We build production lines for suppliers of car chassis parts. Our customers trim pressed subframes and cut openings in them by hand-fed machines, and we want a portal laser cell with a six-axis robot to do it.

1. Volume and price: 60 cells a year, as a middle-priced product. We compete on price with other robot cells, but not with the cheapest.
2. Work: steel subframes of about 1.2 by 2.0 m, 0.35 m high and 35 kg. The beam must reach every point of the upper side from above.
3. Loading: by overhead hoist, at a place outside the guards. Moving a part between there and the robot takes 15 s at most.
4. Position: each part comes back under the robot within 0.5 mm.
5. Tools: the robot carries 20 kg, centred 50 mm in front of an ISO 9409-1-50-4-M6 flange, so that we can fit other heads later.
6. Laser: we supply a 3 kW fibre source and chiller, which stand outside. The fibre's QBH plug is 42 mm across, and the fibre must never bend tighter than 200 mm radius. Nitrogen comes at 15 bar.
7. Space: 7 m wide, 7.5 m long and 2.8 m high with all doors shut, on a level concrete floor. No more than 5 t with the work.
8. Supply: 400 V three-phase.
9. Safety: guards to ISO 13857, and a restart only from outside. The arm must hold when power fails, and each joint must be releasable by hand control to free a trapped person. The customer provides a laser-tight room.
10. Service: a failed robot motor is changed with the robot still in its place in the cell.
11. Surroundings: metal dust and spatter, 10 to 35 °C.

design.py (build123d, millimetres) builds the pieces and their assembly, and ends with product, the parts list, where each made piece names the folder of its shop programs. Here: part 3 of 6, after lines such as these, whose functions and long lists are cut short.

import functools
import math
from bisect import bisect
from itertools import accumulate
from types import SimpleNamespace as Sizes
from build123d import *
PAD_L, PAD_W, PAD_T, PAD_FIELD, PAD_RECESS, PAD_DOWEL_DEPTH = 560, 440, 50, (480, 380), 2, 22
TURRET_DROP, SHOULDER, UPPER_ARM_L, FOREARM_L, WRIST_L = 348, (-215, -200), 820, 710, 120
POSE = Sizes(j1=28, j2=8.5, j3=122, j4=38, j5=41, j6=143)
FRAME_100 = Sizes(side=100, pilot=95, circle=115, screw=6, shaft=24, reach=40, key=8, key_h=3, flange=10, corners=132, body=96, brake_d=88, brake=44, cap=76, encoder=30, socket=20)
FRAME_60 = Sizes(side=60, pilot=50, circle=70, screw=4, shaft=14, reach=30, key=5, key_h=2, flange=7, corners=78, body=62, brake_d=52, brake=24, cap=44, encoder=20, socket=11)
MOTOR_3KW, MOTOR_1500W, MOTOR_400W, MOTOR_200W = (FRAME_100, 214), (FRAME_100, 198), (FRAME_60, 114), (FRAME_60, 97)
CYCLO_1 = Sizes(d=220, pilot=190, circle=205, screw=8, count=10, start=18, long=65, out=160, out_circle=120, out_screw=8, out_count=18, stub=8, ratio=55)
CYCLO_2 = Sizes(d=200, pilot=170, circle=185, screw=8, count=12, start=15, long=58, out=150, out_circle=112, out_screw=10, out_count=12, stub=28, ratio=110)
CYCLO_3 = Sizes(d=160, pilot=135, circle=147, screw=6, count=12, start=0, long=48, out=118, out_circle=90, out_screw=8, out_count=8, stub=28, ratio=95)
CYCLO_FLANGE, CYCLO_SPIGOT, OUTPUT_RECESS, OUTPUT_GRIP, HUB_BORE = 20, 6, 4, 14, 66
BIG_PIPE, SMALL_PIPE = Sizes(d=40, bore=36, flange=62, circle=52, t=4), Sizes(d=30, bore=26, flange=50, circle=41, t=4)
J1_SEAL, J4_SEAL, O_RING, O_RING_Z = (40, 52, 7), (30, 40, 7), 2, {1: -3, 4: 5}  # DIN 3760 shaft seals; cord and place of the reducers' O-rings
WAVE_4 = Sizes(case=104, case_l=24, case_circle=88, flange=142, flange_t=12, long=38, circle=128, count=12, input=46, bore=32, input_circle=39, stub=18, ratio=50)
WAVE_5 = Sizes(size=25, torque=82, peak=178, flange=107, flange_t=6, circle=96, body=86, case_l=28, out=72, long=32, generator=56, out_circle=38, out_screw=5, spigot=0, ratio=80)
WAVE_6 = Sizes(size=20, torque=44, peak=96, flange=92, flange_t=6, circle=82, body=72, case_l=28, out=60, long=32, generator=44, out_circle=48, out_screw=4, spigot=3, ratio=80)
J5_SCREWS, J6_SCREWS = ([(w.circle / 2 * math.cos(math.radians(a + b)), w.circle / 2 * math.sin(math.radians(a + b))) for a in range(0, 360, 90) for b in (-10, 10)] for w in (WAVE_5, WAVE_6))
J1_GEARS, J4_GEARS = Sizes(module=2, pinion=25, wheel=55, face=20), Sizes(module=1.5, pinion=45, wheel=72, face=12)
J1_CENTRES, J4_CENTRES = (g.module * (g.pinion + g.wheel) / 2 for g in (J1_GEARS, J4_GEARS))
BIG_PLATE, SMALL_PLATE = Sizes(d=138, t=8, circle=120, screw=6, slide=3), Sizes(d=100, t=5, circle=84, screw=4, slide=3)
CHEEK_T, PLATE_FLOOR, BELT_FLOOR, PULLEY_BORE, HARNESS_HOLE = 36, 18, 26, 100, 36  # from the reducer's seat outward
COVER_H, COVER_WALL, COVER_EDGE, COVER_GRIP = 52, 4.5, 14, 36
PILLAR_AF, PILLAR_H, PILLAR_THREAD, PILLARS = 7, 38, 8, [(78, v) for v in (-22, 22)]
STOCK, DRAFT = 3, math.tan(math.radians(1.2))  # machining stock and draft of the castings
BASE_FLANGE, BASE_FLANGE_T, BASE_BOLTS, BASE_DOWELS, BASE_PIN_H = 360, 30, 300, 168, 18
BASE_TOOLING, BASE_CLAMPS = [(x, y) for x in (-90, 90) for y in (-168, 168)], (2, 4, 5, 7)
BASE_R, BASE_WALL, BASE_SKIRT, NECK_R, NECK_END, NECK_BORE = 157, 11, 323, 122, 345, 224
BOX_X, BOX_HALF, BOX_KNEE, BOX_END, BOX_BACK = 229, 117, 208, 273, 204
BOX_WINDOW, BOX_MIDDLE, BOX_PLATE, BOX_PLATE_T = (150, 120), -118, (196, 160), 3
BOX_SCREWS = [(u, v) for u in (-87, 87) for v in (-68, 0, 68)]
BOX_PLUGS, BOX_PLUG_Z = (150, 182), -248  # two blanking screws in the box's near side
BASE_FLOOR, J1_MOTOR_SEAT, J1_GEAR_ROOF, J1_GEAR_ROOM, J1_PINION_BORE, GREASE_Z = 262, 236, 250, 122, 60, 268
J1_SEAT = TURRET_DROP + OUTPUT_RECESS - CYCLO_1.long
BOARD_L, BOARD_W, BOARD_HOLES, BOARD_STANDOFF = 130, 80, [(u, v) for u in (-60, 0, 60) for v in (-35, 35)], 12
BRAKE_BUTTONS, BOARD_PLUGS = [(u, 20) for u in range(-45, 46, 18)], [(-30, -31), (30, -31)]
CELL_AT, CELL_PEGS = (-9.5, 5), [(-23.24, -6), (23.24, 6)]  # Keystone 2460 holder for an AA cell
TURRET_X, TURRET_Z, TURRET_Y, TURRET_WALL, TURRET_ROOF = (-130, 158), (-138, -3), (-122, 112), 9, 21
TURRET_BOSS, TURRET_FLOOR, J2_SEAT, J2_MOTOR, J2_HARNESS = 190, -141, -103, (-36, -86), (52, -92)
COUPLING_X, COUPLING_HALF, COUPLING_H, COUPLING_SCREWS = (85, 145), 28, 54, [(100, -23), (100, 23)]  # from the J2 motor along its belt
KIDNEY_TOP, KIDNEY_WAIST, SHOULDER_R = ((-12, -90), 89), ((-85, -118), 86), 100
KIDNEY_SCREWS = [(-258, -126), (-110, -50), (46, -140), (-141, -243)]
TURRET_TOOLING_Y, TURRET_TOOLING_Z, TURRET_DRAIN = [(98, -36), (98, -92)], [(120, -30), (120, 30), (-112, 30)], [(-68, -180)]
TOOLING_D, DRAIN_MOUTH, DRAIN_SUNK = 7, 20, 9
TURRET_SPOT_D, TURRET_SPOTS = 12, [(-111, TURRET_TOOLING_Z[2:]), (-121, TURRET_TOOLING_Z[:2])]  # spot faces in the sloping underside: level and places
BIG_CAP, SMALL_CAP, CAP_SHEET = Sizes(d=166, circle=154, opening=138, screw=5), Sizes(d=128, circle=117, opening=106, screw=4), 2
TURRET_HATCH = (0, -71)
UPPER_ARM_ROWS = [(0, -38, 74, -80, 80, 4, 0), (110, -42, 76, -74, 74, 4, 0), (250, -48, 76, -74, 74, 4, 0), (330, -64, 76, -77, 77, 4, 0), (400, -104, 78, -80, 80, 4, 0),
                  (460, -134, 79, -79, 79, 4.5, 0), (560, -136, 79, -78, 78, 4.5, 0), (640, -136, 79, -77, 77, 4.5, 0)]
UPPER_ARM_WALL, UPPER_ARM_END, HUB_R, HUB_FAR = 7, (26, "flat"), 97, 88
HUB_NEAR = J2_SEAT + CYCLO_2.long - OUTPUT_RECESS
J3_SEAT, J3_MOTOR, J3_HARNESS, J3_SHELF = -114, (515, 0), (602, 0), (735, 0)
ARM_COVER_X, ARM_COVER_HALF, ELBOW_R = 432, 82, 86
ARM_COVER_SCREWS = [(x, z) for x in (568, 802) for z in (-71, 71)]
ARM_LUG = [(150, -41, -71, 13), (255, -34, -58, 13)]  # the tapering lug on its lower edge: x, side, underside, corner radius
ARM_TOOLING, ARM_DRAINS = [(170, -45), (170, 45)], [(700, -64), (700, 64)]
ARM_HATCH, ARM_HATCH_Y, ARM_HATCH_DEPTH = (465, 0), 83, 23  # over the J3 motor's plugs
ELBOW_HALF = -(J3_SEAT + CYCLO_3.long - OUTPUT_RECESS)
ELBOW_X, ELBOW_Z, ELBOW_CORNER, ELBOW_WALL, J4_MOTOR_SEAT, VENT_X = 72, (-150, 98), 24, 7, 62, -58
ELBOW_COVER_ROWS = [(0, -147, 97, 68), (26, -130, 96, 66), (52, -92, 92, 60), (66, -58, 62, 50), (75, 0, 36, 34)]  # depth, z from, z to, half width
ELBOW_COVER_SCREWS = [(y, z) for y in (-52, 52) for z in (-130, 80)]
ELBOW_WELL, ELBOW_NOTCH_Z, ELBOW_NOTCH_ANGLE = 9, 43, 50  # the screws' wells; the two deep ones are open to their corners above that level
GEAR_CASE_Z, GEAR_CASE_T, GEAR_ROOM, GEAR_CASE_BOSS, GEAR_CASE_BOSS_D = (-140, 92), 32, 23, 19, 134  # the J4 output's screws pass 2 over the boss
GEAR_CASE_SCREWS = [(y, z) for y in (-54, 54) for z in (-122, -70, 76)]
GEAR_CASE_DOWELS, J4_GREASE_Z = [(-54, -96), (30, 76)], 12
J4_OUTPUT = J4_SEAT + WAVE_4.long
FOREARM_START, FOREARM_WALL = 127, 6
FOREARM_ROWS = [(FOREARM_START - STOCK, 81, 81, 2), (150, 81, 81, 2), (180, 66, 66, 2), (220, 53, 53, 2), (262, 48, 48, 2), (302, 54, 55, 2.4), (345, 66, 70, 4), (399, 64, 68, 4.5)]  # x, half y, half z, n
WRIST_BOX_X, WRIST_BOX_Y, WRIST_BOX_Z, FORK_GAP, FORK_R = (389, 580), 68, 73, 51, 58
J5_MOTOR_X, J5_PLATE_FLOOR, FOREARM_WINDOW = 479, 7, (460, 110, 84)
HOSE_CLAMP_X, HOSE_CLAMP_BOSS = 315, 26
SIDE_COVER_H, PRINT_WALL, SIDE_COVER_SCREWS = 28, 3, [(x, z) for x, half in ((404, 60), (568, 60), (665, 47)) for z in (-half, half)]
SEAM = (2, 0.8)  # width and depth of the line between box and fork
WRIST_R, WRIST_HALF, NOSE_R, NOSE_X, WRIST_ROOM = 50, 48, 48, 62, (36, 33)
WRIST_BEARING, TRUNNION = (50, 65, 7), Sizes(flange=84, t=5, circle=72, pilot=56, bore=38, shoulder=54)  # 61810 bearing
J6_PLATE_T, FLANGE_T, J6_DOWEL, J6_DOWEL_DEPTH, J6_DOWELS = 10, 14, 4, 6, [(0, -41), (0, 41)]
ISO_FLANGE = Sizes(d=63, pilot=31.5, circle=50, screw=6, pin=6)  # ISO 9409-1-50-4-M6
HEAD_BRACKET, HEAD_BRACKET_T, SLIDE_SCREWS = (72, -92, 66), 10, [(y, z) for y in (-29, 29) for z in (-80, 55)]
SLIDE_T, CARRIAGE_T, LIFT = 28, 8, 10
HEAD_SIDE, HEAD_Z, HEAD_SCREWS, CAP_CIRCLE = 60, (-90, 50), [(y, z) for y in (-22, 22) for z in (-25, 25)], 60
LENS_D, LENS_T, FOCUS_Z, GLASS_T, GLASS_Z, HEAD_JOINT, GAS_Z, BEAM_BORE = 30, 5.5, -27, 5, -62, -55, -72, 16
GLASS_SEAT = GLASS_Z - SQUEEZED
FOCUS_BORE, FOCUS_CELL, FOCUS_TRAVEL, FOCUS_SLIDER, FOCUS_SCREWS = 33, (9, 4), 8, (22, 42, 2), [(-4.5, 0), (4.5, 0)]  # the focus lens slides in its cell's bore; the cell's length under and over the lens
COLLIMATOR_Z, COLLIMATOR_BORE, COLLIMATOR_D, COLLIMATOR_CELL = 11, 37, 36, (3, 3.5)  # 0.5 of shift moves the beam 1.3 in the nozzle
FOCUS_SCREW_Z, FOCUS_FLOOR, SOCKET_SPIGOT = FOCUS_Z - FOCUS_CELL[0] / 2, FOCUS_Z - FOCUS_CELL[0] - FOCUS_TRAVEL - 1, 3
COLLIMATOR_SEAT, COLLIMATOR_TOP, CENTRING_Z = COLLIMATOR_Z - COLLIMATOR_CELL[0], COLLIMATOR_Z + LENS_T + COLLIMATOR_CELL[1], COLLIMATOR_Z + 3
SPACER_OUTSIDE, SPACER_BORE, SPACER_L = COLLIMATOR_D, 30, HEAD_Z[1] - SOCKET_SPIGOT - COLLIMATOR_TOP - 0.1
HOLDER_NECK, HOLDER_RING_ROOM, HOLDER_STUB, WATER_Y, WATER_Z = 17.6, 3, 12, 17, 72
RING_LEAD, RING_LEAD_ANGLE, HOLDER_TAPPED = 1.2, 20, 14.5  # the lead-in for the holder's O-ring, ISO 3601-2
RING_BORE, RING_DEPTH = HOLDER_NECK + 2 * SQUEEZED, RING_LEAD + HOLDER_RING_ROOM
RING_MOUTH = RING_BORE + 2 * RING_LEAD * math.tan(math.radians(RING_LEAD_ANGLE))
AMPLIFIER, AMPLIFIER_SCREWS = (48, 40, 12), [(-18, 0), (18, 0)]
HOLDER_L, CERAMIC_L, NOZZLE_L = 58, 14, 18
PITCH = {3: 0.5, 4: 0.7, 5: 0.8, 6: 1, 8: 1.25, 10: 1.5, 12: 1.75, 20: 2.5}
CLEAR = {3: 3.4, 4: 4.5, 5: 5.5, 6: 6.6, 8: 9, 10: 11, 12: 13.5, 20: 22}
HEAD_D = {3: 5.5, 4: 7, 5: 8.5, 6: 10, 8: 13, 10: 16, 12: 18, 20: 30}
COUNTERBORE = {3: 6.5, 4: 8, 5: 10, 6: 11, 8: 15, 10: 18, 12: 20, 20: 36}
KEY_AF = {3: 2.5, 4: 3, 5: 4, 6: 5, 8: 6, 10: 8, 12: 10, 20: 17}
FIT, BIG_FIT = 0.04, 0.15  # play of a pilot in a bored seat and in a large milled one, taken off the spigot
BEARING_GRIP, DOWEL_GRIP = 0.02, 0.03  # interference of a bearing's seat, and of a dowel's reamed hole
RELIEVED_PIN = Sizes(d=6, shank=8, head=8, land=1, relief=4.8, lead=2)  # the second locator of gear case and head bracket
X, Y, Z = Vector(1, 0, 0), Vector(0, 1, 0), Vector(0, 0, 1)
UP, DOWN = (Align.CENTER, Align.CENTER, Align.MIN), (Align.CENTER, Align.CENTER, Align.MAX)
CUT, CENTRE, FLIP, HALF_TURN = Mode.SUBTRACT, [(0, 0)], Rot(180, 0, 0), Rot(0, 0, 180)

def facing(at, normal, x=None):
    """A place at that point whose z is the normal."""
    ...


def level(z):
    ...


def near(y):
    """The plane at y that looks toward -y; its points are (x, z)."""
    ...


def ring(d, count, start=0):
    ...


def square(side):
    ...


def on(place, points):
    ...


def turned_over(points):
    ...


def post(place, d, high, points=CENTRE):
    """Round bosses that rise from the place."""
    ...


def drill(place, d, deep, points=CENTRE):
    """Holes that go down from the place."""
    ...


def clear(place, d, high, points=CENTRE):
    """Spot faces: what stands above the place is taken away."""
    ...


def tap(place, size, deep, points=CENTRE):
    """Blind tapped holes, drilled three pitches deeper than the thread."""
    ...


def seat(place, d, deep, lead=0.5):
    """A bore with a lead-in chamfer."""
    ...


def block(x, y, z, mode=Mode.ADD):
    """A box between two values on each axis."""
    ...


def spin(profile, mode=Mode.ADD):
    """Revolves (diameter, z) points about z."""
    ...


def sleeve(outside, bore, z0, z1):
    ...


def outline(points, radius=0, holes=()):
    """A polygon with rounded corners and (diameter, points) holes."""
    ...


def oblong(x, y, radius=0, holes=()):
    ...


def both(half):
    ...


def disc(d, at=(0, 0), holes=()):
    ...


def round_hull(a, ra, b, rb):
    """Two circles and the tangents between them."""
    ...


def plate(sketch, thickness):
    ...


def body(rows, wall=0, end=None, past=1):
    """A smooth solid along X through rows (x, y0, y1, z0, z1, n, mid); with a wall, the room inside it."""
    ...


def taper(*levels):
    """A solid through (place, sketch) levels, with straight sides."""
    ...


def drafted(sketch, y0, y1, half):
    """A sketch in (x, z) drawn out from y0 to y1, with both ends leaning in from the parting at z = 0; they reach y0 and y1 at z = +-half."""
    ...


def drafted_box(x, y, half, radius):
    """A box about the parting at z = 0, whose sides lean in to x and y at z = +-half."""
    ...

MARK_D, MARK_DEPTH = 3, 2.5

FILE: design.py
ZERO_MARKS = {"Base": [facing((-NECK_R, 0, 9 - NECK_END), -X)],
              "Turret": [facing((TURRET_X[0] + 1.5, 0, -22), -X), facing((SHOULDER[0] - SHOULDER_R, J2_SEAT - 9, SHOULDER[1]), -X)],
              "Upper arm": [facing((0, HUB_NEAR + 24, -HUB_R), -Z), facing((UPPER_ARM_L + ELBOW_R, J3_SEAT - 9, 0), X)],
              "Gear case": [facing((1 - ELBOW_HALF, 0, GEAR_CASE_T - 9), -X), facing((GEAR_CASE_BOSS_D / 2, 0, GEAR_CASE_T + 12), X)],
              "Forearm": [facing((FOREARM_START + 6, FOREARM_ROWS[0][1], 0), Y), facing((FOREARM_L + FORK_R, WRIST_BOX_Y - 9, 0), X)],
              "J6 plate": [facing((NOSE_R - 1, 0, J6_PLATE_T / 2), X)],
              "Tool flange": [facing(((ISO_FLANGE.d + 5) / 2, 0, -11), X)]}


def zero_marks(name):
    for place in ZERO_MARKS[name]:
        drill(place, MARK_D, MARK_DEPTH)


def motor_window(frame):
    return oblong(both(frame.side / 2 + 3), both(frame.side / 2 + 2), 0.11 * frame.side)


def belt_corridor(motor, axis):
    return round_hull(motor, 42, axis, 54)


def belt_room(seat_y, unit, axis, motor, harness, screws, drains):
    """The machined side of a belt-driven joint: the cover's face, the motor's pocket, the belt's way, and the reducer's seat behind them."""
    face, floor = near(seat_y - CHEEK_T), near(seat_y - PLATE_FLOOR)
    with Locations(face):
        Box(3000, 1000, 20, align=UP, mode=CUT)
    clear(floor, BIG_PLATE.d + 6, CHEEK_T, [motor])
    extrude(belt_corridor(motor, axis).moved(near(seat_y - BELT_FLOOR)), CHEEK_T, dir=-Y, mode=CUT)
    extrude(motor_window(FRAME_100).moved(floor * Pos(*motor)), PLATE_FLOOR, dir=Y, mode=CUT)
    tap(floor * Pos(*motor), BIG_PLATE.screw, 14, ring(BIG_PLATE.circle, 4))
    drill(face, HARNESS_HOLE, CHEEK_T, [harness])
    drill(face, PULLEY_BORE, CHEEK_T, [axis])
    tap(face, 5, 12, screws)
    drill(face, TOOLING_D, CHEEK_T + 5, drains)  # by these the casting is also screwed to the machine's table
    drill(face, DRAIN_MOUTH, DRAIN_SUNK, drains)
    with Locations(*on(face * level(-DRAIN_SUNK), drains)):
        Cone(TOOLING_D / 2, DRAIN_MOUTH / 2, 0.3 * (DRAIN_MOUTH - TOOLING_D), align=DOWN, mode=CUT)
    back = facing((axis[0], seat_y, axis[1]), Y)
    clear(back, unit.d + 4, 8)
    seat(back, unit.pilot, CYCLO_SPIGOT + 1)
    tap(back, unit.screw, 2 * unit.screw + 1, ring(unit.circle, unit.count, unit.start))


def output_seat(face, unit, spot):
    """Where a link sits on a reducer's output; the place looks toward the reducer."""
    holes, inside = ring(unit.out_circle, unit.out_count), face * level(-OUTPUT_RECESS - OUTPUT_GRIP) * FLIP
    seat(face, unit.out, OUTPUT_RECESS)
    drill(face, HUB_BORE, OUTPUT_RECESS + OUTPUT_GRIP + spot)
    drill(face, CLEAR[unit.out_screw], OUTPUT_RECESS + OUTPUT_GRIP, holes)
    clear(inside, COUNTERBORE[unit.out_screw], spot, holes)


def cap_seat(face, cap, deep):
    clear(face, cap.d + 12, 10)
    drill(face, cap.opening, deep)
    tap(face, cap.screw, 2 * cap.screw, ring(cap.circle, 4, 45))


# ================================================================ base
def base_outside():
    top, shrink = STOCK, lambda z: DRAFT * (z + STOCK)
    box = lambda z, x: (level(-z), oblong((0, x), both(BOX_HALF - shrink(z)), 8))
    flange = lambda z: (level(-z), oblong(both(BASE_FLANGE / 2 + 1 - shrink(z)), both(BASE_FLANGE / 2 + 1 - shrink(z)), 20))
    with BuildPart() as part:
        spin([(0, top), (2 * BASE_R, top), (2 * (BASE_R - shrink(BASE_SKIRT)), -BASE_SKIRT), (2 * NECK_R, -BASE_SKIRT), (2 * NECK_R - 1, -NECK_END), (NECK_BORE - 5, -NECK_END), (NECK_BORE - 9, -J1_SEAT - STOCK), (0, -J1_SEAT - STOCK)])
        add(taper(flange(-top), flange(BASE_FLANGE_T + 2)))
        add(taper(box(-top, BOX_X), box(BOX_KNEE, BOX_X), box(BOX_END, BOX_BACK)))
    return part.part


def base_core():
    """The room, and the connector box's window."""
    wall, shrink = BASE_WALL, lambda z: DRAFT * (z + STOCK)
    box = lambda z, x: (level(-z), oblong((0, x), both(BOX_HALF - wall - shrink(z)), 12))
    with BuildPart() as part:
        spin([(0, STOCK), (2 * (BASE_R - wall), STOCK), (2 * (BASE_R - wall - shrink(BASE_FLOOR)), -BASE_FLOOR), (0, -BASE_FLOOR)])
        add(taper(box(-STOCK, BOX_X - wall), box(BOX_KNEE - 3, BOX_X - wall - 1), box(BASE_FLOOR, BOX_BACK - wall + 3)))
        boss = lambda z, more: (level(-z), round_hull((0, 0), J1_GEAR_ROOM / 2 + 9 + more, (J1_CENTRES, 0), FRAME_100.corners / 2 + more))
        add(taper(boss(BASE_FLOOR + 1, 2), boss(J1_MOTOR_SEAT - STOCK, 0)), mode=CUT)
        extrude(oblong(both(BOX_WINDOW[0] / 2), both(BOX_WINDOW[1] / 2), 12).moved(facing((BOX_X, 0, BOX_MIDDLE), X)), -2 * wall)
    return part.part

def make_base():
    with BuildPart() as part:
        add(base_outside())
        add(base_core(), mode=CUT)
        block(both(300), both(300), (0, 10), CUT)
        drill(level(0), CLEAR[20], BASE_FLANGE_T, square(BASE_BOLTS))
        drill(level(-BASE_FLANGE_T), COUNTERBORE[20], 5, square(BASE_BOLTS))
        drill(level(0), TOOLING_D, BASE_FLANGE_T + 5, BASE_TOOLING)
        drill(level(0), 12.02, 20, [(0, y) for y in both(BASE_DOWELS)])
        motor = Pos(J1_CENTRES, 0, -J1_MOTOR_SEAT)
        clear(motor, FRAME_100.corners + 4, 5)
        seat(motor, FRAME_100.pilot, 4)
        drill(motor, J1_PINION_BORE, J1_SEAT - CYCLO_SPIGOT - 1 - J1_MOTOR_SEAT)
        tap(motor, FRAME_100.screw, J1_GEAR_ROOF - J1_MOTOR_SEAT, ring(FRAME_100.circle, 4, 45))
        under = facing((0, 0, -J1_SEAT), -Z)
        clear(under, NECK_BORE, NECK_END)
        seat(under, CYCLO_1.pilot, CYCLO_SPIGOT + 1)
        drill(under, J1_GEAR_ROOM, J1_SEAT - J1_GEAR_ROOF)
        drill(under, BIG_PIPE.d + 1, J1_SEAT)
        drill(GEAR_ROOF, *J1_SEAL[1:])
        holes = ring(CYCLO_1.circle, CYCLO_1.count, CYCLO_1.start)
        tap(under, CYCLO_1.screw, 17, holes)
        drill(under, CYCLO_1.screw - PITCH[CYCLO_1.screw], J1_SEAT - BASE_FLOOR, [holes[k] for k in BASE_CLAMPS])  # these also clamp the casting
        drill(facing((BOX_X, 0, BOX_MIDDLE), X), 5, BASE_WALL + 2, BOX_SCREWS)
        drill(BOX_SIDE * level(1), 10, BASE_WALL + 3, [(x, 0) for x in BOX_PLUGS])
        drill(GREASE_PORT, 10, 14)
        drill(GREASE_PORT, 8.5, 95)
        zero_marks("Base")
    return part.part


GEAR_ROOF = facing((0, 0, -J1_GEAR_ROOF), -Z)
BOX_SIDE = near(DRAFT * (STOCK - BOX_PLUG_Z) - BOX_HALF) * Pos(0, BOX_PLUG_Z)
GREASE_PORT = Rot(0, 0, 180 + POSE.j1) * facing((BASE_R - DRAFT * GREASE_Z + 0.3, 0, -GREASE_Z - 5), X)


def make_base_diamond_pin():
    """Its head stands on z = 0, and is relieved toward the round dowel, so that the pitch of the holes may be 0.1 off."""
    with BuildPart() as part:
        spin([(0, -PAD_DOWEL_DEPTH), (10.8, -PAD_DOWEL_DEPTH), (12, 0.6 - PAD_DOWEL_DEPTH), (12, 0), (11.98, 0), (11.98, BASE_PIN_H - 5), (9, BASE_PIN_H), (0, BASE_PIN_H)])
        with BuildSketch():
            Circle(7)
            Polygon((6.3, -0.7), (6.3, 0.7), (0, 4.8), (-6.3, 0.7), (-6.3, -0.7), (0, -4.8), align=None, mode=CUT)
        extrude(amount=BASE_PIN_H, mode=CUT)
    return part.part


def make_relieved_pin():
    """Its head stands on z = 0, and bears on two lands along x; y points at the round dowel or pilot, so that their pitch may be 0.05 off."""
    p = RELIEVED_PIN
    head, side = p.d - 0.01, [(p.d / 2, -p.land / 2), (p.d / 2 + 0.3, 0), (p.d / 2, p.land / 2), (0, p.relief / 2)]
    with BuildPart() as part:
        spin([(0, -p.shank), (p.d - 1, -p.shank), (p.d, 0.5 - p.shank), (p.d, 0), (head, 0), (head, p.head - p.lead), (p.d - 1, p.head), (0, p.head)])
        with BuildSketch():
            Circle(p.d)
            Polygon(*side, *((-x, -y) for x, y in side), align=None, mode=CUT)
        extrude(amount=p.head, mode=CUT)
    return part.part


def make_grease_plug():
    with BuildPart() as part:
        post(level(-10), 10, 10)
        with BuildSketch():
            RegularPolygon(12, 6)
        extrude(amount=20)
    return part.part


def make_box_plate():
    holes = [(CLEAR[5], BOX_SCREWS), (4.2, BOARD_HOLES), (12, BRAKE_BUTTONS)]
    return plate(oblong(both(BOX_PLATE[0] / 2), both(BOX_PLATE[1] / 2), 8, holes), BOX_PLATE_T)


def make_brake_board():
    return plate(oblong(both(BOARD_L / 2), both(BOARD_W / 2), holes=[(3.2, BOARD_HOLES), (2.64, [(CELL_AT[0] + u, CELL_AT[1] + v) for u, v in CELL_PEGS])]), 1.6)


# ================================================================ turret
def kidney(inset):
    """The outline of the turret's cheek and cover."""
    with BuildSketch() as sketch:
        add(round_hull(KIDNEY_TOP[0], KIDNEY_TOP[1] - inset, KIDNEY_WAIST[0], KIDNEY_WAIST[1] - inset))
        with Locations(SHOULDER):
            Circle(SHOULDER_R - inset)
        fillet([v for v in sketch.vertices() if abs(math.dist((v.X, v.Y), SHOULDER) - SHOULDER_R + inset) < 0.01 and abs(math.dist((v.X, v.Y), KIDNEY_WAIST[0]) - KIDNEY_WAIST[1] + inset) < 0.01], 60 + inset)
    return sketch.sketch


TURRET_PARTING = J2_SEAT + STOCK


def turret_section(y, inset=0, right=0):
    (x0, x1), (z0, z1), e = TURRET_X, TURRET_Z, inset + DRAFT * abs(y - TURRET_PARTING)
    top = z1 + 2 - e if not inset else -TURRET_ROOF - e + inset
    x0, x1, z0 = x0 + e, x1 - e - right, z0 - 2 + e
    return near(y), outline([(x0, top), (x0, z0 + 34), (x0 + 36, z0), (x1 - 50, z0), (x1, z0 + 36), (x1, top)], 14 - inset / 2)


def turret_outside():
    y0, y1 = TURRET_Y
    with BuildPart() as part:
        add(taper(turret_section(y0, right=48), turret_section(TURRET_PARTING), turret_section(y1 - 45), turret_section(y1, right=48)))
        add(taper((near(J2_SEAT - CHEEK_T - STOCK), kidney(1)), (near(TURRET_PARTING), kidney(0))))
        add(taper((near(y1 - 5), disc(SMALL_CAP.d, TURRET_HATCH)), (near(y1 + 2 + STOCK), disc(SMALL_CAP.d - 1, TURRET_HATCH))))
        for d, z0, z1 in ((TURRET_BOSS, -15, 1.8), (BIG_CAP.d + 4, TURRET_FLOOR - STOCK, TURRET_Z[0] + 15)):  # pads that run to the parting
            pad = lambda y, half: (near(y), oblong(both(half), (z0 - DRAFT * (d / 2 - y), z1 + DRAFT * (d / 2 - y)), 2))
            add(taper(pad(TURRET_PARTING, d / 2), pad(d / 2, d / 2 - 4)))
    return part.part


def turret_core():
    y0, y1 = J2_SEAT - 6, TURRET_Y[1] - TURRET_WALL - 3
    with BuildPart() as part:
        add(taper(turret_section(y0, TURRET_WALL, 30), turret_section(TURRET_PARTING, TURRET_WALL, 6), turret_section(y1 - 38, TURRET_WALL, 4), turret_section(y1, TURRET_WALL, 42)))
        add(taper((near(J2_SEAT - CHEEK_T - 35), disc(82, J2_MOTOR)), (near(TURRET_PARTING), disc(86, J2_MOTOR))))
        add(taper((near(y0), disc(FRAME_100.body + 4, J2_MOTOR)), (near(70), disc(FRAME_100.body + 3, J2_MOTOR))))  # a trough for the motor
        add(taper((near(y1 - 5), disc(SMALL_CAP.opening - 14, TURRET_HATCH)), (near(y1 + 50), disc(SMALL_CAP.opening - 17, TURRET_HATCH))))
    return part.part


TURRET_HATCH_FACE, TURRET_FLOOR_FACE = facing((TURRET_HATCH[0], TURRET_Y[1] + 2, TURRET_HATCH[1]), Y), facing((0, 0, TURRET_FLOOR), -Z)

J2_BELT_LINE = Pos(*J2_MOTOR) * Rot(0, 0, math.degrees(math.atan2(SHOULDER[1] - J2_MOTOR[1], SHOULDER[0] - J2_MOTOR[0])))
COUPLING_FACE = near(J2_SEAT - BELT_FLOOR) * J2_BELT_LINE


def make_j2_coupling():
    """The harness crosses the J2 belt, and is unplugged here to change it."""
    with BuildPart() as part:
        extrude(oblong(COUPLING_X, both(COUPLING_HALF), 4, [(CLEAR[4], COUPLING_SCREWS)]), COUPLING_H)
        drill(level(COUPLING_H), COUNTERBORE[4], 5, COUPLING_SCREWS)
    return part.part


def make_turret():
    with BuildPart() as part:
        add(turret_outside())
        add(turret_core(), mode=CUT)
        belt_room(J2_SEAT, CYCLO_2, SHOULDER, J2_MOTOR, J2_HARNESS, KIDNEY_SCREWS, TURRET_DRAIN)
        tap(COUPLING_FACE, 4, 10, COUPLING_SCREWS + PILLARS)
        block(both(200), (TURRET_PARTING - 10, 200), (0, 20), CUT)
        output_seat(level(0), CYCLO_1, 12)
        block(both(BIG_CAP.d / 2 + 12), (TURRET_PARTING, 200), (TURRET_FLOOR - 20, TURRET_FLOOR), CUT)
        drill(TURRET_FLOOR_FACE, BIG_CAP.opening, 22)
        drill(TURRET_FLOOR_FACE, BIG_CAP.screw, 22, ring(BIG_CAP.circle, 4, 45))
        cap_seat(TURRET_HATCH_FACE, SMALL_CAP, 16)
        drill(near(-200), TOOLING_D, 400, TURRET_TOOLING_Y)
        for z, spots in TURRET_SPOTS:
            drill(level(z), TURRET_SPOT_D, z - TURRET_FLOOR, spots)
        drill(level(20), TOOLING_D, 200, TURRET_TOOLING_Z)
        zero_marks("Turret")
    return part.part


def cover_outside(shape):
    """A belt cover lies on z = 0."""
    with BuildPart() as part:
        add(taper((level(-2), shape(0)), (level(COVER_H), shape(1.5))))
        fillet(part.edges().group_by(Axis.Z)[-1], COVER_EDGE)
    return part.part


def outward(shape, p):
    """The way from a point to the nearest wall."""
    return (shape(0).face().outer_wire().closest_points(Vector(p))[0] - Vector(p)).normalized()


def cover_core(shape, screws):
    with BuildPart() as part:
        add(taper((level(-2), shape(COVER_WALL)), (level(COVER_H - COVER_WALL), shape(COVER_WALL + 1.5))))
        fillet(part.edges().group_by(Axis.Z)[-1], COVER_EDGE - COVER_WALL)
        for p in screws:
            boss = lambda z, wide: (facing((*p, z), Z, outward(shape, p)), oblong((-wide / 2, 30), both(wide / 2), 6))
            add(taper(boss(-3, 15), boss(COVER_H, 17)), mode=CUT)
    return part.part


def belt_cover(shape, screws):
    with BuildPart() as part:
        add(cover_outside(shape))
        add(cover_core(shape, screws), mode=CUT)
        block(both(1000), both(1000), (-5, 0), CUT)
        clear(level(0), CLEAR[5], COVER_H, screws)
        clear(level(COVER_GRIP), COUNTERBORE[5] + 1, COVER_H, screws)
    return part.part


def make_turret_cover():
    return belt_cover(kidney, KIDNEY_SCREWS)


# ================================================================ upper arm
def arm_cheek(inset):
    """The outline of the upper arm's cheek and cover."""
    half, r = ARM_COVER_HALF - inset, ELBOW_R - inset
    with BuildSketch() as sketch:
        add(oblong((ARM_COVER_X + inset, UPPER_ARM_L), both(half)))
        fillet(sketch.vertices().group_by(Axis.X)[0], 62 - inset)
        with Locations((UPPER_ARM_L, 0)):
            Circle(r)
        fillet([v for v in sketch.vertices() if abs(math.dist((v.X, v.Y), (UPPER_ARM_L, 0)) - r) < 0.01 and v.X < UPPER_ARM_L], 300 + inset)
    return sketch.sketch


@functools.cache
def upper_arm_outside():
    with BuildPart() as part:
        add(body(UPPER_ARM_ROWS, end=UPPER_ARM_END))
        end = UPPER_ARM_ROWS[-1][0] - 0.5
        extrude(outline([(end, 0), (end - 100 * DRAFT, -100), (end + 10, -100), (end + 10, 100), (end - 100 * DRAFT, 100)]).moved(near(0)), 200, both=True, mode=CUT)  # draft on the end
        with Locations(facing((0, HUB_NEAR + 4, 0), Y)):
            add(barrel(HUB_R, HUB_FAR - HUB_NEAR - 8, 10))
        add(drafted(disc(BIG_CAP.d + 6), HUB_NEAR - STOCK + 1, HUB_FAR + STOCK - 1, HUB_R))
        add(drafted(arm_cheek(0), J3_SEAT - CHEEK_T - STOCK + 1, J3_SEAT + STOCK - 1, ELBOW_R))
        lug = lambda y, z, r: outline([(y, z), (0, z), (0, -16), (y + (z + 16) * DRAFT, -16)], r)
        add(taper(*((across(x) * Rot(-2, 0, 0), lug(*rest)) for x, *rest in ARM_LUG)))
        add(drafted(disc(SMALL_CAP.d + 4, ARM_HATCH), 50, ARM_HATCH_Y + STOCK - 1, SMALL_CAP.d / 2))
    return part.part


def barrel(r, long, edge):
    """A drum along z with round edges and slightly conical ends."""
    with BuildPart() as part:
        with BuildSketch(Plane.XZ) as side:
            Polygon((0, -3), (r, 0), (r, long), (0, long + 3), align=None)
            fillet(side.vertices().group_by(Axis.X)[-1], edge)
        revolve(axis=Axis.Z)
    return part.part


@functools.cache
def upper_arm_core():
    with BuildPart() as part:
        add(body([(40, *UPPER_ARM_ROWS[0][1:]), *UPPER_ARM_ROWS[1:]], UPPER_ARM_WALL, UPPER_ARM_END))
        block((ARM_COVER_X, 700), (-200, J3_SEAT - 6), both(100), CUT)
        block((0, 100), (-100, HUB_NEAR + 21), both(100), CUT)
        add(drafted(disc(2 * HUB_R - 20), HUB_NEAR + 21, HUB_FAR - 17, HUB_R))
        add(drafted(disc(BIG_CAP.opening - 8), HUB_FAR - 25, HUB_FAR + 50, HUB_R))
        add(drafted(disc(90, J3_MOTOR), J3_SEAT - CHEEK_T - 50, J3_SEAT + 5, HUB_R))
        add(drafted(disc(SMALL_CAP.opening - 8, ARM_HATCH), 55, HUB_FAR + 50, HUB_R))
    return part.part


ARM_HATCH_FACE = facing((ARM_HATCH[0], ARM_HATCH_Y, ARM_HATCH[1]), Y)
J3_SHELF_FACE = near(J3_SEAT - BELT_FLOOR) * Pos(*J3_SHELF) * HALF_TURN


def make_upper_arm():
    with BuildPart() as part:
        add(upper_arm_outside())
        add(upper_arm_core(), mode=CUT)
        belt_room(J3_SEAT, CYCLO_3, (UPPER_ARM_L, 0), J3_MOTOR, J3_HARNESS, ARM_COVER_SCREWS, ARM_DRAINS)
        tap(J3_SHELF_FACE, 4, 10, PILLARS)
        clear(near(HUB_NEAR), BIG_CAP.d + 18, 10)
        output_seat(near(HUB_NEAR), CYCLO_2, 8)
        cap_seat(facing((0, HUB_FAR, 0), Y), BIG_CAP, 20)
        cap_seat(ARM_HATCH_FACE, SMALL_CAP, ARM_HATCH_DEPTH)
        drill(near(-100), TOOLING_D, 200, ARM_TOOLING)
        zero_marks("Upper arm")
    return part.part


def make_arm_cover():
    return belt_cover(arm_cheek, ARM_COVER_SCREWS)


# ================================================================ elbow
def across(x):
    """The plane at x that looks toward +x; its points are (y, z)."""
    return facing((x, 0, 0), X)


def elbow_outside():
    rear, front = -ELBOW_X - STOCK, ELBOW_X + STOCK
    level_at = lambda x, e: (across(x), oblong(both(ELBOW_HALF + 4.5 - e), (ELBOW_Z[0] + e, ELBOW_Z[1] - e), ELBOW_CORNER))
    return taper(level_at(rear, 0), level_at(front, DRAFT * (front - rear)))


def elbow_core():
    rear, front = -ELBOW_X - STOCK, J4_MOTOR_SEAT - 2
    level_at = lambda x, e: (across(x), oblong((OUTPUT_RECESS + OUTPUT_GRIP + 1 - ELBOW_HALF + e, ELBOW_HALF - 11 - e), (ELBOW_Z[0] + ELBOW_WALL + e, ELBOW_Z[1] - ELBOW_WALL - e), ELBOW_CORNER - 8))
    with BuildPart() as part:
        add(taper(level_at(rear, 0), level_at(front, DRAFT * (front - rear))))
        for y, z in ELBOW_COVER_SCREWS:  # corner ribs for the screws
            rib = lambda x, e: (across(x), oblong((y - math.copysign(e, y), 2 * y), (z - math.copysign(e, z), 2 * z), 8))
            add(taper(rib(rear - 1, 9), rib(front + 1, 12)), mode=CUT)
        with Locations(*on(across(front) * FLIP, turned_over([p for p in GEAR_CASE_SCREWS if p[1] == -70]))):
            Cone(11, 9, 16, align=UP, mode=CUT)
    return part.part


VENT_PORT = Pos(VENT_X, 0, ELBOW_Z[1])


def make_elbow():
    with BuildPart() as part:
        add(elbow_outside())
        add(elbow_core(), mode=CUT)
        block(both(ELBOW_X), both(ELBOW_HALF), both(200), Mode.INTERSECT)
        output_seat(near(-ELBOW_HALF), CYCLO_3, 8)
        cap_seat(facing((0, ELBOW_HALF, 0), Y), SMALL_CAP, 16)
        motor = facing((J4_MOTOR_SEAT, 0, -J4_CENTRES), -X)
        extrude(motor_window(FRAME_60).moved(motor), 4, dir=-X, mode=CUT)
        seat(motor, FRAME_60.pilot, ELBOW_X - J4_MOTOR_SEAT)
        drill(motor, FRAME_60.screw, ELBOW_X - J4_MOTOR_SEAT, ring(FRAME_60.circle, 4, 45))
        drill(across(ELBOW_X), SMALL_PIPE.d + 1, 16)
        seat(across(ELBOW_X), *J4_SEAL[1:])
        drill(VENT_PORT, 10, 2 * ELBOW_WALL)
        tap(across(ELBOW_X), 6, 13, GEAR_CASE_SCREWS)
        drill(across(ELBOW_X), 6 - DOWEL_GRIP, 8, GEAR_CASE_DOWELS)
        tap(across(-ELBOW_X) * FLIP, 4, 10, turned_over(ELBOW_COVER_SCREWS))
    return part.part


def make_elbow_cover():
    """It lies on z = 0; x and y are the elbow's -y and z."""
    rows = lambda e: [(level(deep - e * (deep > 0) * deep / ELBOW_COVER_ROWS[-1][0]), oblong(both(half - e), (z0 + e, z1 - e), min(ELBOW_CORNER, (z1 - z0) / 2 - 2) - e)) for deep, z0, z1, half in ELBOW_COVER_ROWS]
    with BuildPart() as part:
        add(taper(*rows(0)))
        with BuildPart(mode=CUT):
            add(taper(*rows(PRINT_WALL + 1)))
            clear(level(0), 17, 80, ELBOW_COVER_SCREWS)
        clear(level(0), CLEAR[4], 80, ELBOW_COVER_SCREWS)
        clear(level(8), ELBOW_WELL, 80, ELBOW_COVER_SCREWS)
        with Locations(*(Pos(x, y, ELBOW_NOTCH_Z) * Rot(0, 0, 90 - math.copysign(ELBOW_NOTCH_ANGLE, x)) for x, y in ELBOW_COVER_SCREWS if y > 0)):
            Box(ELBOW_CORNER, ELBOW_WELL, 80, align=(Align.MIN, Align.CENTER, Align.MIN), mode=CUT)
    return part.part


def gear_room():
    return round_hull((0, 0), J4_GEARS.module * (J4_GEARS.wheel / 2 + 1) + 2.5, (0, -J4_CENTRES), J4_GEARS.module * (J4_GEARS.pinion / 2 + 1) + 2.5)


def gear_case_outline():
    return oblong(both(ELBOW_HALF - 1), GEAR_CASE_Z, ELBOW_CORNER - 4)


J4_GREASE_PORT = facing((0, GEAR_CASE_Z[1], J4_GREASE_Z), Y)


def make_gear_case():
    """It lies on the elbow at z = 0; x and y are the elbow's y and z."""
    with BuildPart() as part:
        extrude(gear_case_outline(), GEAR_CASE_T)
        post(level(GEAR_CASE_T), GEAR_CASE_BOSS_D, GEAR_CASE_BOSS)
        extrude(gear_room(), GEAR_ROOM, dir=Z, mode=CUT)
        seat(level(GEAR_CASE_T + GEAR_CASE_BOSS), WAVE_4.case, GEAR_CASE_BOSS)
        drill(level(GEAR_CASE_T), WAVE_4.input + 4, GEAR_CASE_T)
        drill(level(GEAR_CASE_T), CLEAR[5], GEAR_CASE_T, ring(WAVE_4.case_circle, 8))
        drill(level(GEAR_CASE_T), CLEAR[6], GEAR_CASE_T, GEAR_CASE_SCREWS)
        drill(level(GEAR_CASE_T), COUNTERBORE[6], 8, GEAR_CASE_SCREWS)
        drill(level(GEAR_CASE_T), 6.02, GEAR_CASE_T, GEAR_CASE_DOWELS)
        drill(J4_GREASE_PORT, 8, 12)
        drill(J4_GREASE_PORT, 8 - PITCH[8], 40)
        zero_marks("Gear case")
    return part.part


# ================================================================ forearm
def fork_side(inset):
    """The outline of the forearm's box and cheek, and of its side covers."""
    (x0, x1), half, r = WRIST_BOX_X, WRIST_BOX_Z - inset, FORK_R - inset
    reach = math.hypot(FOREARM_L - x1, half)
    angle = math.atan2(half, x1 - FOREARM_L) - math.acos(r / reach)
    u, v = FOREARM_L + r * math.cos(angle), r * math.sin(angle)
    with BuildSketch() as sketch:
        with BuildLine():
            Polyline((u, v), (x1, half), (x0 + inset, half), (x0 + inset, -half), (x1, -half), (u, -v))
            ThreePointArc((u, -v), (FOREARM_L + r, 0), (u, v))
        make_face()
    return sketch.sketch


def forearm_rows():
    return [(x, -y, y, -z, z, n, 0) for x, y, z, n in FOREARM_ROWS]


@functools.cache
def forearm_outside():
    x0, x1 = WRIST_BOX_X
    with BuildPart() as part:
        add(drafted_box((x0, FOREARM_L + FORK_R + 5), both(WRIST_BOX_Y + STOCK - 1), WRIST_BOX_Z, 3))
        with BuildPart(mode=CUT):
            block((x1 - 5, 800), both(100), both(100))
            extrude(fork_side(0).moved(near(0)), 100, both=True, mode=CUT)
        rise = DRAFT * 2 * WRIST_BOX_Z
        gap = lambda z, e: (level(z), oblong((x1 - e, 900), both(FORK_GAP + e), 6))
        add(taper(gap(-2 * WRIST_BOX_Z, rise), gap(0, 0), gap(2 * WRIST_BOX_Z, rise)), mode=CUT)
        add(body(forearm_rows()))
        add(drafted(disc(HOSE_CLAMP_BOSS, (HOSE_CLAMP_X, 0)), 45, WRIST_BOX_Y + STOCK - 1, HOSE_CLAMP_BOSS / 2))
    return part.part


@functools.cache
def forearm_core():
    x0, x1 = WRIST_BOX_X
    rows = [(J4_OUTPUT - 6, -58, 58, -58, 58, 2, 0), (165, -58, 58, -58, 58, 2, 0), (190, -57, 57, -57, 57, 2, 0), *forearm_rows()[3:]]
    with BuildPart() as part:
        add(body(rows, FOREARM_WALL, past=3))
        add(drafted_box((x0 + 9, x1 - 12), (J5_PLATE_FLOOR + 10 - WRIST_BOX_Y, WRIST_BOX_Y - 14), WRIST_BOX_Z - FOREARM_WALL, 10))
        with Locations(facing((J4_OUTPUT - STOCK, 0, 0), -X)):
            Cone(WAVE_4.flange / 2 - STOCK, WAVE_4.flange / 2 - STOCK + 1, 70, align=UP)
        x, long, high = FOREARM_WINDOW
        add(drafted(oblong((x - long / 2, x + long / 2), both(high / 2), 15), WRIST_BOX_Y - 20, WRIST_BOX_Y + 40, WRIST_BOX_Z))
        add(drafted(disc(54, (J5_MOTOR_X, 0)), -WRIST_BOX_Y - 40, 25 - WRIST_BOX_Y, WRIST_BOX_Z))
    return part.part


HOSE_CLAMP_FACE = facing((HOSE_CLAMP_X, WRIST_BOX_Y, 0), Y)


def make_forearm():
    with BuildPart() as part:
        add(forearm_outside())
        add(forearm_core(), mode=CUT)
        for side in (-1, 1):
            block((WRIST_BOX_X[0] - 5, 800), (side * WRIST_BOX_Y, side * 100), both(100), CUT)
            tap(facing((0, side * WRIST_BOX_Y, 0), Y * side), 4, 9, SIDE_COVER_SCREWS)
        rear = facing((FOREARM_START, 0, 0), -X)
        clear(rear, 200, 10)
        seat(rear, WAVE_4.flange, J4_OUTPUT - FOREARM_START)
        tap(facing((J4_OUTPUT, 0, 0), -X), 5, 10, ring(WAVE_4.circle, WAVE_4.count, 15))
        floor = near(J5_PLATE_FLOOR - WRIST_BOX_Y) * Pos(J5_MOTOR_X, 0)
        clear(floor, SMALL_PLATE.d + 6, J5_PLATE_FLOOR)
        extrude(motor_window(FRAME_60).moved(floor), 12, dir=Y, mode=CUT)
        drill(floor, SMALL_PLATE.screw, 12, ring(SMALL_PLATE.circle, 4))
        drive, idle = near(-WRIST_BOX_Y) * Pos(FOREARM_L, 0), facing((FOREARM_L, WRIST_BOX_Y, 0), Y)
        seat(drive, WAVE_5.body, 20)
        tap(drive, 4, 11, J5_SCREWS)
        seat(idle, TRUNNION.pilot, 20)
        tap(idle, 4, 9, ring(TRUNNION.circle, 4, 45))
        clear(HOSE_CLAMP_FACE, HOSE_CLAMP_BOSS + 4, 10)
        tap(HOSE_CLAMP_FACE, 6, 11)
        zero_marks("Forearm")
    return part.part


def make_side_cover():
    with BuildPart() as part:
        extrude(fork_side(0), SIDE_COVER_H, dir=Z)
        fillet(part.edges().group_by(Axis.Z)[-1], 3)
        with BuildPart(mode=CUT):
            extrude(fork_side(PRINT_WALL), SIDE_COVER_H - PRINT_WALL, dir=Z)
            clear(level(0), 13, SIDE_COVER_H, SIDE_COVER_SCREWS)
        block((WRIST_BOX_X[1], WRIST_BOX_X[1] + SEAM[0]), both(WRIST_BOX_Z), (SIDE_COVER_H - SEAM[1], SIDE_COVER_H), CUT)
        clear(level(0), CLEAR[4], SIDE_COVER_H, SIDE_COVER_SCREWS)
        clear(level(SIDE_COVER_H - 5), COUNTERBORE[4], 5, SIDE_COVER_SCREWS)
    return part.part


def trunnion_profile():
    """Outside, from the journal's end to the flange, which lies on z = 0. The reducer locates the wrist, so the shoulder stands off the bearing."""
    t, inner, shoulder = TRUNNION, WRIST_HALF - WRIST_BEARING[2] - WRIST_BOX_Y, WRIST_HALF - WRIST_BOX_Y + 0.4
    journal = WRIST_BEARING[0] + BEARING_GRIP / 2
    return [(journal - 1, inner), (journal, inner + 0.5), (journal, shoulder), (t.shoulder, shoulder), (t.shoulder, shoulder + 2), (t.pilot - FIT, shoulder + 3), (t.pilot - FIT, 0), (t.flange, 0), (t.flange, t.t)]


def make_trunnion():
    t, profile = TRUNNION, trunnion_profile()
    with BuildPart() as part:
        spin([(t.bore, profile[0][1]), *profile, (t.bore + 6, t.t), (t.bore, t.t - 3)])
        drill(level(t.t), CLEAR[4], t.t, ring(t.circle, 4, 45))
    return part.part


# ================================================================ wrist
J5_OUTPUT = WAVE_5.long - WAVE_5.flange_t - WRIST_BOX_Y


def wrist_outside():
    with BuildPart() as part:
        add(drafted(disc(2 * WRIST_R), -WRIST_HALF - 2, WRIST_HALF + 2, WRIST_R))
        with Locations(across(0)):
            add(barrel(NOSE_R, NOSE_X + 2, 1))
    return part.part


def wrist_core():
    (y, z), rear = WRIST_ROOM, NOSE_X - MOTOR_200W[1] - 3
    room = lambda x, half_y, half_z: (across(x), oblong(both(half_y), both(half_z), 13))
    with BuildPart() as part:
        add(taper(room(rear, y - 6, z - 9), room(rear + 18, y - 0.5, z - 0.5), room(NOSE_X + 45, y, z)))
        add(drafted(disc(WRIST_BEARING[0]), y - 8, WRIST_HALF + 35, WRIST_R))
    return part.part


def make_wrist():
    with BuildPart() as part:
        add(wrist_outside())
        add(wrist_core(), mode=CUT)
        block((-100, NOSE_X), both(WRIST_HALF), both(100), Mode.INTERSECT)
        drive, idle, holes = near(-WRIST_HALF), facing((0, WRIST_HALF, 0), Y), ring(WAVE_5.out_circle, 8, 22.5)
        drill(drive, WAVE_5.body + 2, 3)
        seat(near(3 - WRIST_HALF), WAVE_5.out, WRIST_HALF - 3 + J5_OUTPUT)
        drill(drive, CLEAR[5], 20, holes)
        clear(facing((0, -WRIST_ROOM[0], 0), Y), COUNTERBORE[5], 5, holes)
        seat(idle, WRIST_BEARING[1] - BEARING_GRIP, WRIST_BEARING[2])
        drill(idle, WRIST_BEARING[1] - 5, 20)
        tap(across(NOSE_X), 4, 11, J6_SCREWS)
        drill(across(NOSE_X), J6_DOWEL - DOWEL_GRIP, J6_DOWEL_DEPTH, J6_DOWELS)
    return part.part


def make_j6_plate():
    f = FRAME_60
    with BuildPart() as part:
        spin([(f.pilot + 1, 0), (2 * NOSE_R - 2, 0), (2 * NOSE_R - 2, J6_PLATE_T - 1), (2 * NOSE_R - 4, J6_PLATE_T), (f.pilot + 1, J6_PLATE_T), (f.pilot, J6_PLATE_T - 0.5), (f.pilot, 0.5)])
        drill(level(J6_PLATE_T), f.screw, J6_PLATE_T, ring(f.circle, 4, 45))
        drill(level(J6_PLATE_T), CLEAR[4], J6_PLATE_T, J6_SCREWS)
        drill(level(J6_PLATE_T), J6_DOWEL + 0.02, J6_PLATE_T, J6_DOWELS)
        zero_marks("J6 plate")
    return part.part


FLANGE_SCREWS = ring(WAVE_6.out_circle, 8, 22.5)
FLANGE_PIN = [(0, ISO_FLANGE.circle / 2)]


def make_tool_flange():
    """The tool face is z = 0; ISO 9409-1-50-4-M6."""
    f = ISO_FLANGE
    with BuildPart() as part:
        spin([(0, -6), (f.pilot, -6), (f.pilot, -0.5), (f.pilot + 1, 0), (f.d - 1, 0), (f.d, -0.5), (f.d, -6), (f.d + 5, -6), (f.d + 5, -FLANGE_T - 5), (WAVE_6.out + 1, -FLANGE_T - 5), (WAVE_6.out, -FLANGE_T - 4.5), (WAVE_6.out, -FLANGE_T - 2), (0, -FLANGE_T - 2)])
        drill(level(0), f.screw, 20, ring(f.circle, 4, 45))
        drill(level(0), f.pin + 0.01, 20, FLANGE_PIN)
        drill(level(0), CLEAR[4], 20, FLANGE_SCREWS)
        drill(level(0), COUNTERBORE[4] - 0.5, 6, FLANGE_SCREWS)
        zero_marks("Tool flange")
    return part.part


# ================================================================ laser head
def head_bracket_outline():
    return oblong(both(HEAD_BRACKET[0] / 2), HEAD_BRACKET[1:], 6)


def make_head_bracket():
    """It lies on the tool flange at z = 0; y is up the beam."""
    f, top = ISO_FLANGE, level(HEAD_BRACKET_T)
    with BuildPart() as part:
        extrude(head_bracket_outline(), HEAD_BRACKET_T)
        spin([(0, 0), (f.pilot - FIT, 0), (f.pilot - FIT, -3.5), (f.pilot - FIT - 1, -4), (0, -4)])
        drill(top, CLEAR[6], HEAD_BRACKET_T, ring(f.circle, 4, 45))
        drill(top, COUNTERBORE[6], 6.5, ring(f.circle, 4, 45))
        drill(top, f.pin - DOWEL_GRIP, HEAD_BRACKET_T, FLANGE_PIN)
        drill(top, 4, HEAD_BRACKET_T, SLIDE_SCREWS)
    return part.part

def make_lift_slide():
    """Ball-screw slide with its motor on top, in the bracket's frame."""
    z0, z1 = HEAD_BRACKET_T, HEAD_BRACKET_T + SLIDE_T
    with BuildPart() as part:
        block(both(24), HEAD_BRACKET[1:], (z0, z1))
        extrude(oblong(both(HEAD_BRACKET[0] / 2), HEAD_BRACKET[1:], 6, [(CLEAR[4], SLIDE_SCREWS)]).moved(level(z0)), 5)
        extrude(oblong(both(14), (z0, z1), 5).moved(near(HEAD_BRACKET[2])), 68, dir=Y)
        block(both(8), both(30 + LIFT), (z1 - 18, z1), CUT)
        block(both(14), both(30 + LIFT), (z1 - 18, z1 - 8), CUT)
    return part.part


def make_lift_carriage():
    z = HEAD_BRACKET_T + SLIDE_T
    with BuildPart() as part:
        block(both(28), both(32), (z + 0.05, z + CARRIAGE_T))
        block(both(7.95), both(30), (z - 10, z + 1))
        block(both(13.95), both(30), (z - 17.95, z - 8.05))
        drill(level(z + CARRIAGE_T), 4, CARRIAGE_T, HEAD_SCREWS)
    return part.part


AMPLIFIER_FACE = near(-HEAD_SIDE / 2)
FOCUS_FACE, FOCUS_SLOT_DEPTH = across(HEAD_SIDE / 2) * Pos(0, FOCUS_SCREW_Z), 16
CENTRING = [Rot(0, 0, a) * across(HEAD_SIDE / 2) * Pos(0, CENTRING_Z) for a in (0, 90, 180, 270)]  # two screws, and a spring plunger opposite each


def focus_slot(at):
    with BuildSketch() as sketch:
        with Locations(at):
            SlotOverall(2 * FOCUS_TRAVEL + 4, CLEAR[4], rotation=90)
    return sketch.sketch


def make_head_body():
    """It holds the lenses; its spigot backs the cover glass. The beam runs down z; x points away from the flange."""
    top, half, glass = HEAD_Z[1], HEAD_SIDE / 2, GLASS_Z + GLASS_T
    with BuildPart() as part:
        block(both(half), both(half), (HEAD_JOINT, top))
        post(level(glass), LENS_D, HEAD_JOINT - glass)
        seat(level(top), COLLIMATOR_BORE, top - COLLIMATOR_SEAT)
        drill(level(top), FOCUS_BORE, top - FOCUS_FLOOR)
        for at in FOCUS_SCREWS:
            extrude(focus_slot(at).moved(FOCUS_FACE), FOCUS_SLOT_DEPTH, dir=-X, mode=CUT)
        for place in CENTRING:
            drill(place, 4, half / 2)
        drill(level(top), BEAM_BORE, top - glass)
        tap(level(top), 4, 10, ring(CAP_CIRCLE, 4, 45))
        tap(facing((0, 0, HEAD_JOINT), -Z), 4, 12, ring(CAP_CIRCLE, 4, 45))
        tap(AMPLIFIER_FACE, 4, 10, AMPLIFIER_SCREWS)
        drill(across(half), CLEAR[4], HEAD_SIDE, HEAD_SCREWS)
        drill(across(half), COUNTERBORE[4], 6, HEAD_SCREWS)
    return part.part


def make_gas_block():
    """It comes off with four screws to change the cover glass."""
    half, top, bottom = HEAD_SIDE / 2, level(HEAD_JOINT), facing((0, 0, HEAD_Z[0]), -Z)
    with BuildPart() as part:
        block(both(half), both(half), (HEAD_Z[0], HEAD_JOINT))
        seat(top, LENS_D + 0.1, HEAD_JOINT - GLASS_SEAT)
        drill(top, BEAM_BORE, HEAD_JOINT - HEAD_Z[0])
        drill(bottom, RING_BORE, RING_DEPTH)
        with Locations(bottom):
            Cone(RING_BORE / 2, RING_MOUTH / 2, RING_LEAD, align=DOWN, mode=CUT)
        drill(bottom, 20, HOLDER_TAPPED)  # M20 x 1.5
        drill(bottom, 18.5, 19)
        drill(bottom, CLEAR[4], HEAD_JOINT - HEAD_Z[0], ring(CAP_CIRCLE, 4, 45))
        drill(bottom, COUNTERBORE[4], 5, ring(CAP_CIRCLE, 4, 45))
        drill(across(half), 10, 11, [(0, GAS_Z)])
        drill(across(half), 8.5, half, [(0, GAS_Z)])
    return part.part


def make_gap_amplifier():
    long, high, thick = AMPLIFIER
    return plate(oblong(both(long / 2), both(high / 2), 4, [(CLEAR[4], AMPLIFIER_SCREWS)]), thick)


def make_lens():
    with BuildPart() as part:
        with BuildSketch(Plane.XZ):
            with BuildLine():
                Polyline((0, 0), (LENS_D / 2, 0), (LENS_D / 2, LENS_T), (LENS_D / 2 - 2, LENS_T))
                ThreePointArc((LENS_D / 2 - 2, LENS_T), (6.5, LENS_T + 1.5), (0, LENS_T + 2))
                Line((0, LENS_T + 2), (0, 0))
            make_face()
        revolve(axis=Axis.Z)
    return part.part


def make_cover_glass():
    return plate(disc(LENS_D), GLASS_T)


def make_lens_cell(d, lengths, bore):
    """The mount in which a lens is sold; the lens lies on z = 0."""
    under, over = lengths
    with BuildPart() as part:
        spin([(bore, -under), (d - 1, -under), (d, 0.5 - under), (d, LENS_T + over), (LENS_D - 3, LENS_T + over), (LENS_D - 3, LENS_T), (LENS_D + 0.04, LENS_T), (LENS_D + 0.04, 0), (bore, 0)])
    return part.part


def make_focus_cell():
    with BuildPart() as part:
        add(make_lens_cell(FOCUS_BORE - FIT, FOCUS_CELL, 20))
        drill(across(FOCUS_BORE / 2) * Pos(0, FOCUS_SCREW_Z - FOCUS_Z), 4, 10, FOCUS_SCREWS)
    return part.part


def make_focus_slider():
    """It covers the slots at every setting; its screws draw the focus cell tight against the bore."""
    wide, long, thick = FOCUS_SLIDER
    return plate(oblong(both(wide / 2), both(long / 2), 3, [(CLEAR[4], FOCUS_SCREWS)]), thick)


CENTRING_L = (HEAD_SIDE - COLLIMATOR_D) // 2


def make_spring_plunger():
    with BuildPart() as part:
        spin([(0, 0), (4, 0), (4, 2 - CENTRING_L), (1.8, 2 - CENTRING_L), (1.8, 0.4 - CENTRING_L), (1, -CENTRING_L), (0, -CENTRING_L)])
        block(both(0.3), both(1.5), (-1, 0), CUT)
    return part.part


def make_lens_spacer():
    """It keeps the collimator's cell on its seat, free to slide sideways."""
    return plate(disc(SPACER_OUTSIDE, holes=[(SPACER_BORE, CENTRE)]), SPACER_L)


def make_fibre_socket():
    """QBH receptacle with the fibre's water-cooled plug in it."""
    with BuildPart() as part:
        extrude(oblong(both(27), both(27), 5, [(CLEAR[4], ring(CAP_CIRCLE, 4, 45))]), 6)
        spin([(0, 6), (40, 6), (40, 20), (30, 22), (30, 34), (25, 34), (25, 76), (14, 86), (0, 86)])
        block(both(5), both(WATER_Y + 4), (WATER_Z - 22, WATER_Z - 10))
        post(level(WATER_Z - 10), 6, 10, [(0, y) for y in both(WATER_Y)])
        spin([(0, 0), (COLLIMATOR_BORE - FIT, 0), (COLLIMATOR_BORE - FIT, 0.5 - SOCKET_SPIGOT), (COLLIMATOR_BORE - 1, -SOCKET_SPIGOT), (0, -SOCKET_SPIGOT)])
        clear(level(-SOCKET_SPIGOT), 18, 18 + SOCKET_SPIGOT)
    return part.part


def make_gas_fitting():
    with BuildPart() as part:
        with BuildSketch():
            RegularPolygon(8, 6)
        extrude(amount=7)
        spin([(0, -8), (10, -8), (10, 0), (11, 7), (11, 18), (0, 18)])
        drill(level(18), 4, 26)
    return part.part


def holder_profile():
    """Outside, from the M20 x 1.5 thread's end down; the shoulder is z = 0. A land keeps the O-ring behind the gas block's lead-in."""
    land = RING_BORE - 0.2
    return [(18, HOLDER_STUB), (20, HOLDER_STUB - 1), (20, RING_DEPTH), (HOLDER_NECK, RING_DEPTH), (HOLDER_NECK, RING_LEAD), (land, RING_LEAD), (land, 0), (28, 0), (28, -10), (22, -16), (22, -HOLDER_L)]


def make_nozzle_holder():
    with BuildPart() as part:
        spin([(10.5, HOLDER_STUB), *holder_profile(), (14, -HOLDER_L), (14, 10 - HOLDER_L), (13, 10 - HOLDER_L), (13, 14 - HOLDER_L), (10.5, 14 - HOLDER_L)])  # M14 x 1 below
    return part.part


def make_ceramic_ring():
    with BuildPart() as part:
        spin([(7, 7), (14, 7), (14, 0), (21, 0), (19, -CERAMIC_L), (10, -CERAMIC_L), (10, 9 - CERAMIC_L), (7, 9 - CERAMIC_L)])
    return part.part


def nozzle_profile():
    """Outside, from the M10 x 1 thread's end down; the shoulder is z = 0."""
    return [(8.6, 7), (10, 6.3), (10, 2), (8.4, 2), (8.4, 0), (18, 0), (18, -5), (4, -NOZZLE_L)]


def make_nozzle():
    with BuildPart() as part:
        spin([(5, 7), *nozzle_profile(), (2, -NOZZLE_L), (2, 6 - NOZZLE_L), (5, 7 - NOZZLE_L)])
    return part.part


# ================================================================ standard parts
@functools.cache
def make_standard(name):
    """A screw, nut, stud, pin or O-ring by its standard's name."""
    kind, size = name.split()
    d, long = ([float(v) for v in size.lstrip("M").split("x")] + [0])[:2]
    lead = min(0.6, 0.12 * d)
    tip = [(0, -long), (d - 2 * lead, -long), (d, lead - long)]
    with BuildPart() as part:
        if kind == "ISO4762":
            top = d
            spin([*tip, (d, 0), (HEAD_D[d], 0), (HEAD_D[d], 0.9 * d), (HEAD_D[d] - 0.18 * d, d), (0, d)])
        elif kind == "ISO7380":
            top, head = 0.55 * d, {4: 7.6, 5: 9.5, 6: 10.5, 8: 14}[d]
            spin([*tip, (d, 0), (head, 0), (head, 0.08 * d), (0.9 * head, 0.22 * d), (0.7 * head, 0.43 * d), (0.5 * head, top), (0, top)])
        elif kind == "ISO10642":
            top = 0
            spin([*tip, (d, -0.62 * d), (2.24 * d, 0), (0, 0)])
        elif kind == "ISO4026":
            top = 0
            spin([*tip, (d, 0), (0, 0)])
        elif kind == "ISO4032":
            with BuildSketch():
                RegularPolygon({5: 4, 6: 5}[d], 6, major_radius=False)
                Circle(d / 2, mode=CUT)
            extrude(amount={5: 4.7, 6: 5.2}[d])
        elif kind == "ISO7089":
            sleeve(2 * d, d + 0.3, 0, 1)
        elif kind == "ORING":
            Torus((d + long) / 2, long / 2)
        elif kind == "STANDOFF":
            sleeve(4.2, d, 0, long)
        else:  # ISO2338, STUD
            spin([(0, 0), (d - 2 * lead * (kind != "STUD"), 0), (d, lead), (d, long - lead), (d - 2 * lead, long), (0, long)])
        if kind in ("ISO4762", "ISO7380", "ISO10642", "ISO4026"):
            with BuildSketch(Plane.XY.offset(top)):
                RegularPolygon(KEY_AF[d] / 2 * (1 if kind == "ISO4762" else 0.65), 6, major_radius=False)
            extrude(amount=-d * (0.55 if kind == "ISO4762" else 0.35), mode=CUT)
    return part.part


# ================================================================ what goes where
PIECES, PLACES, BODY_OF = {}, {}, {}
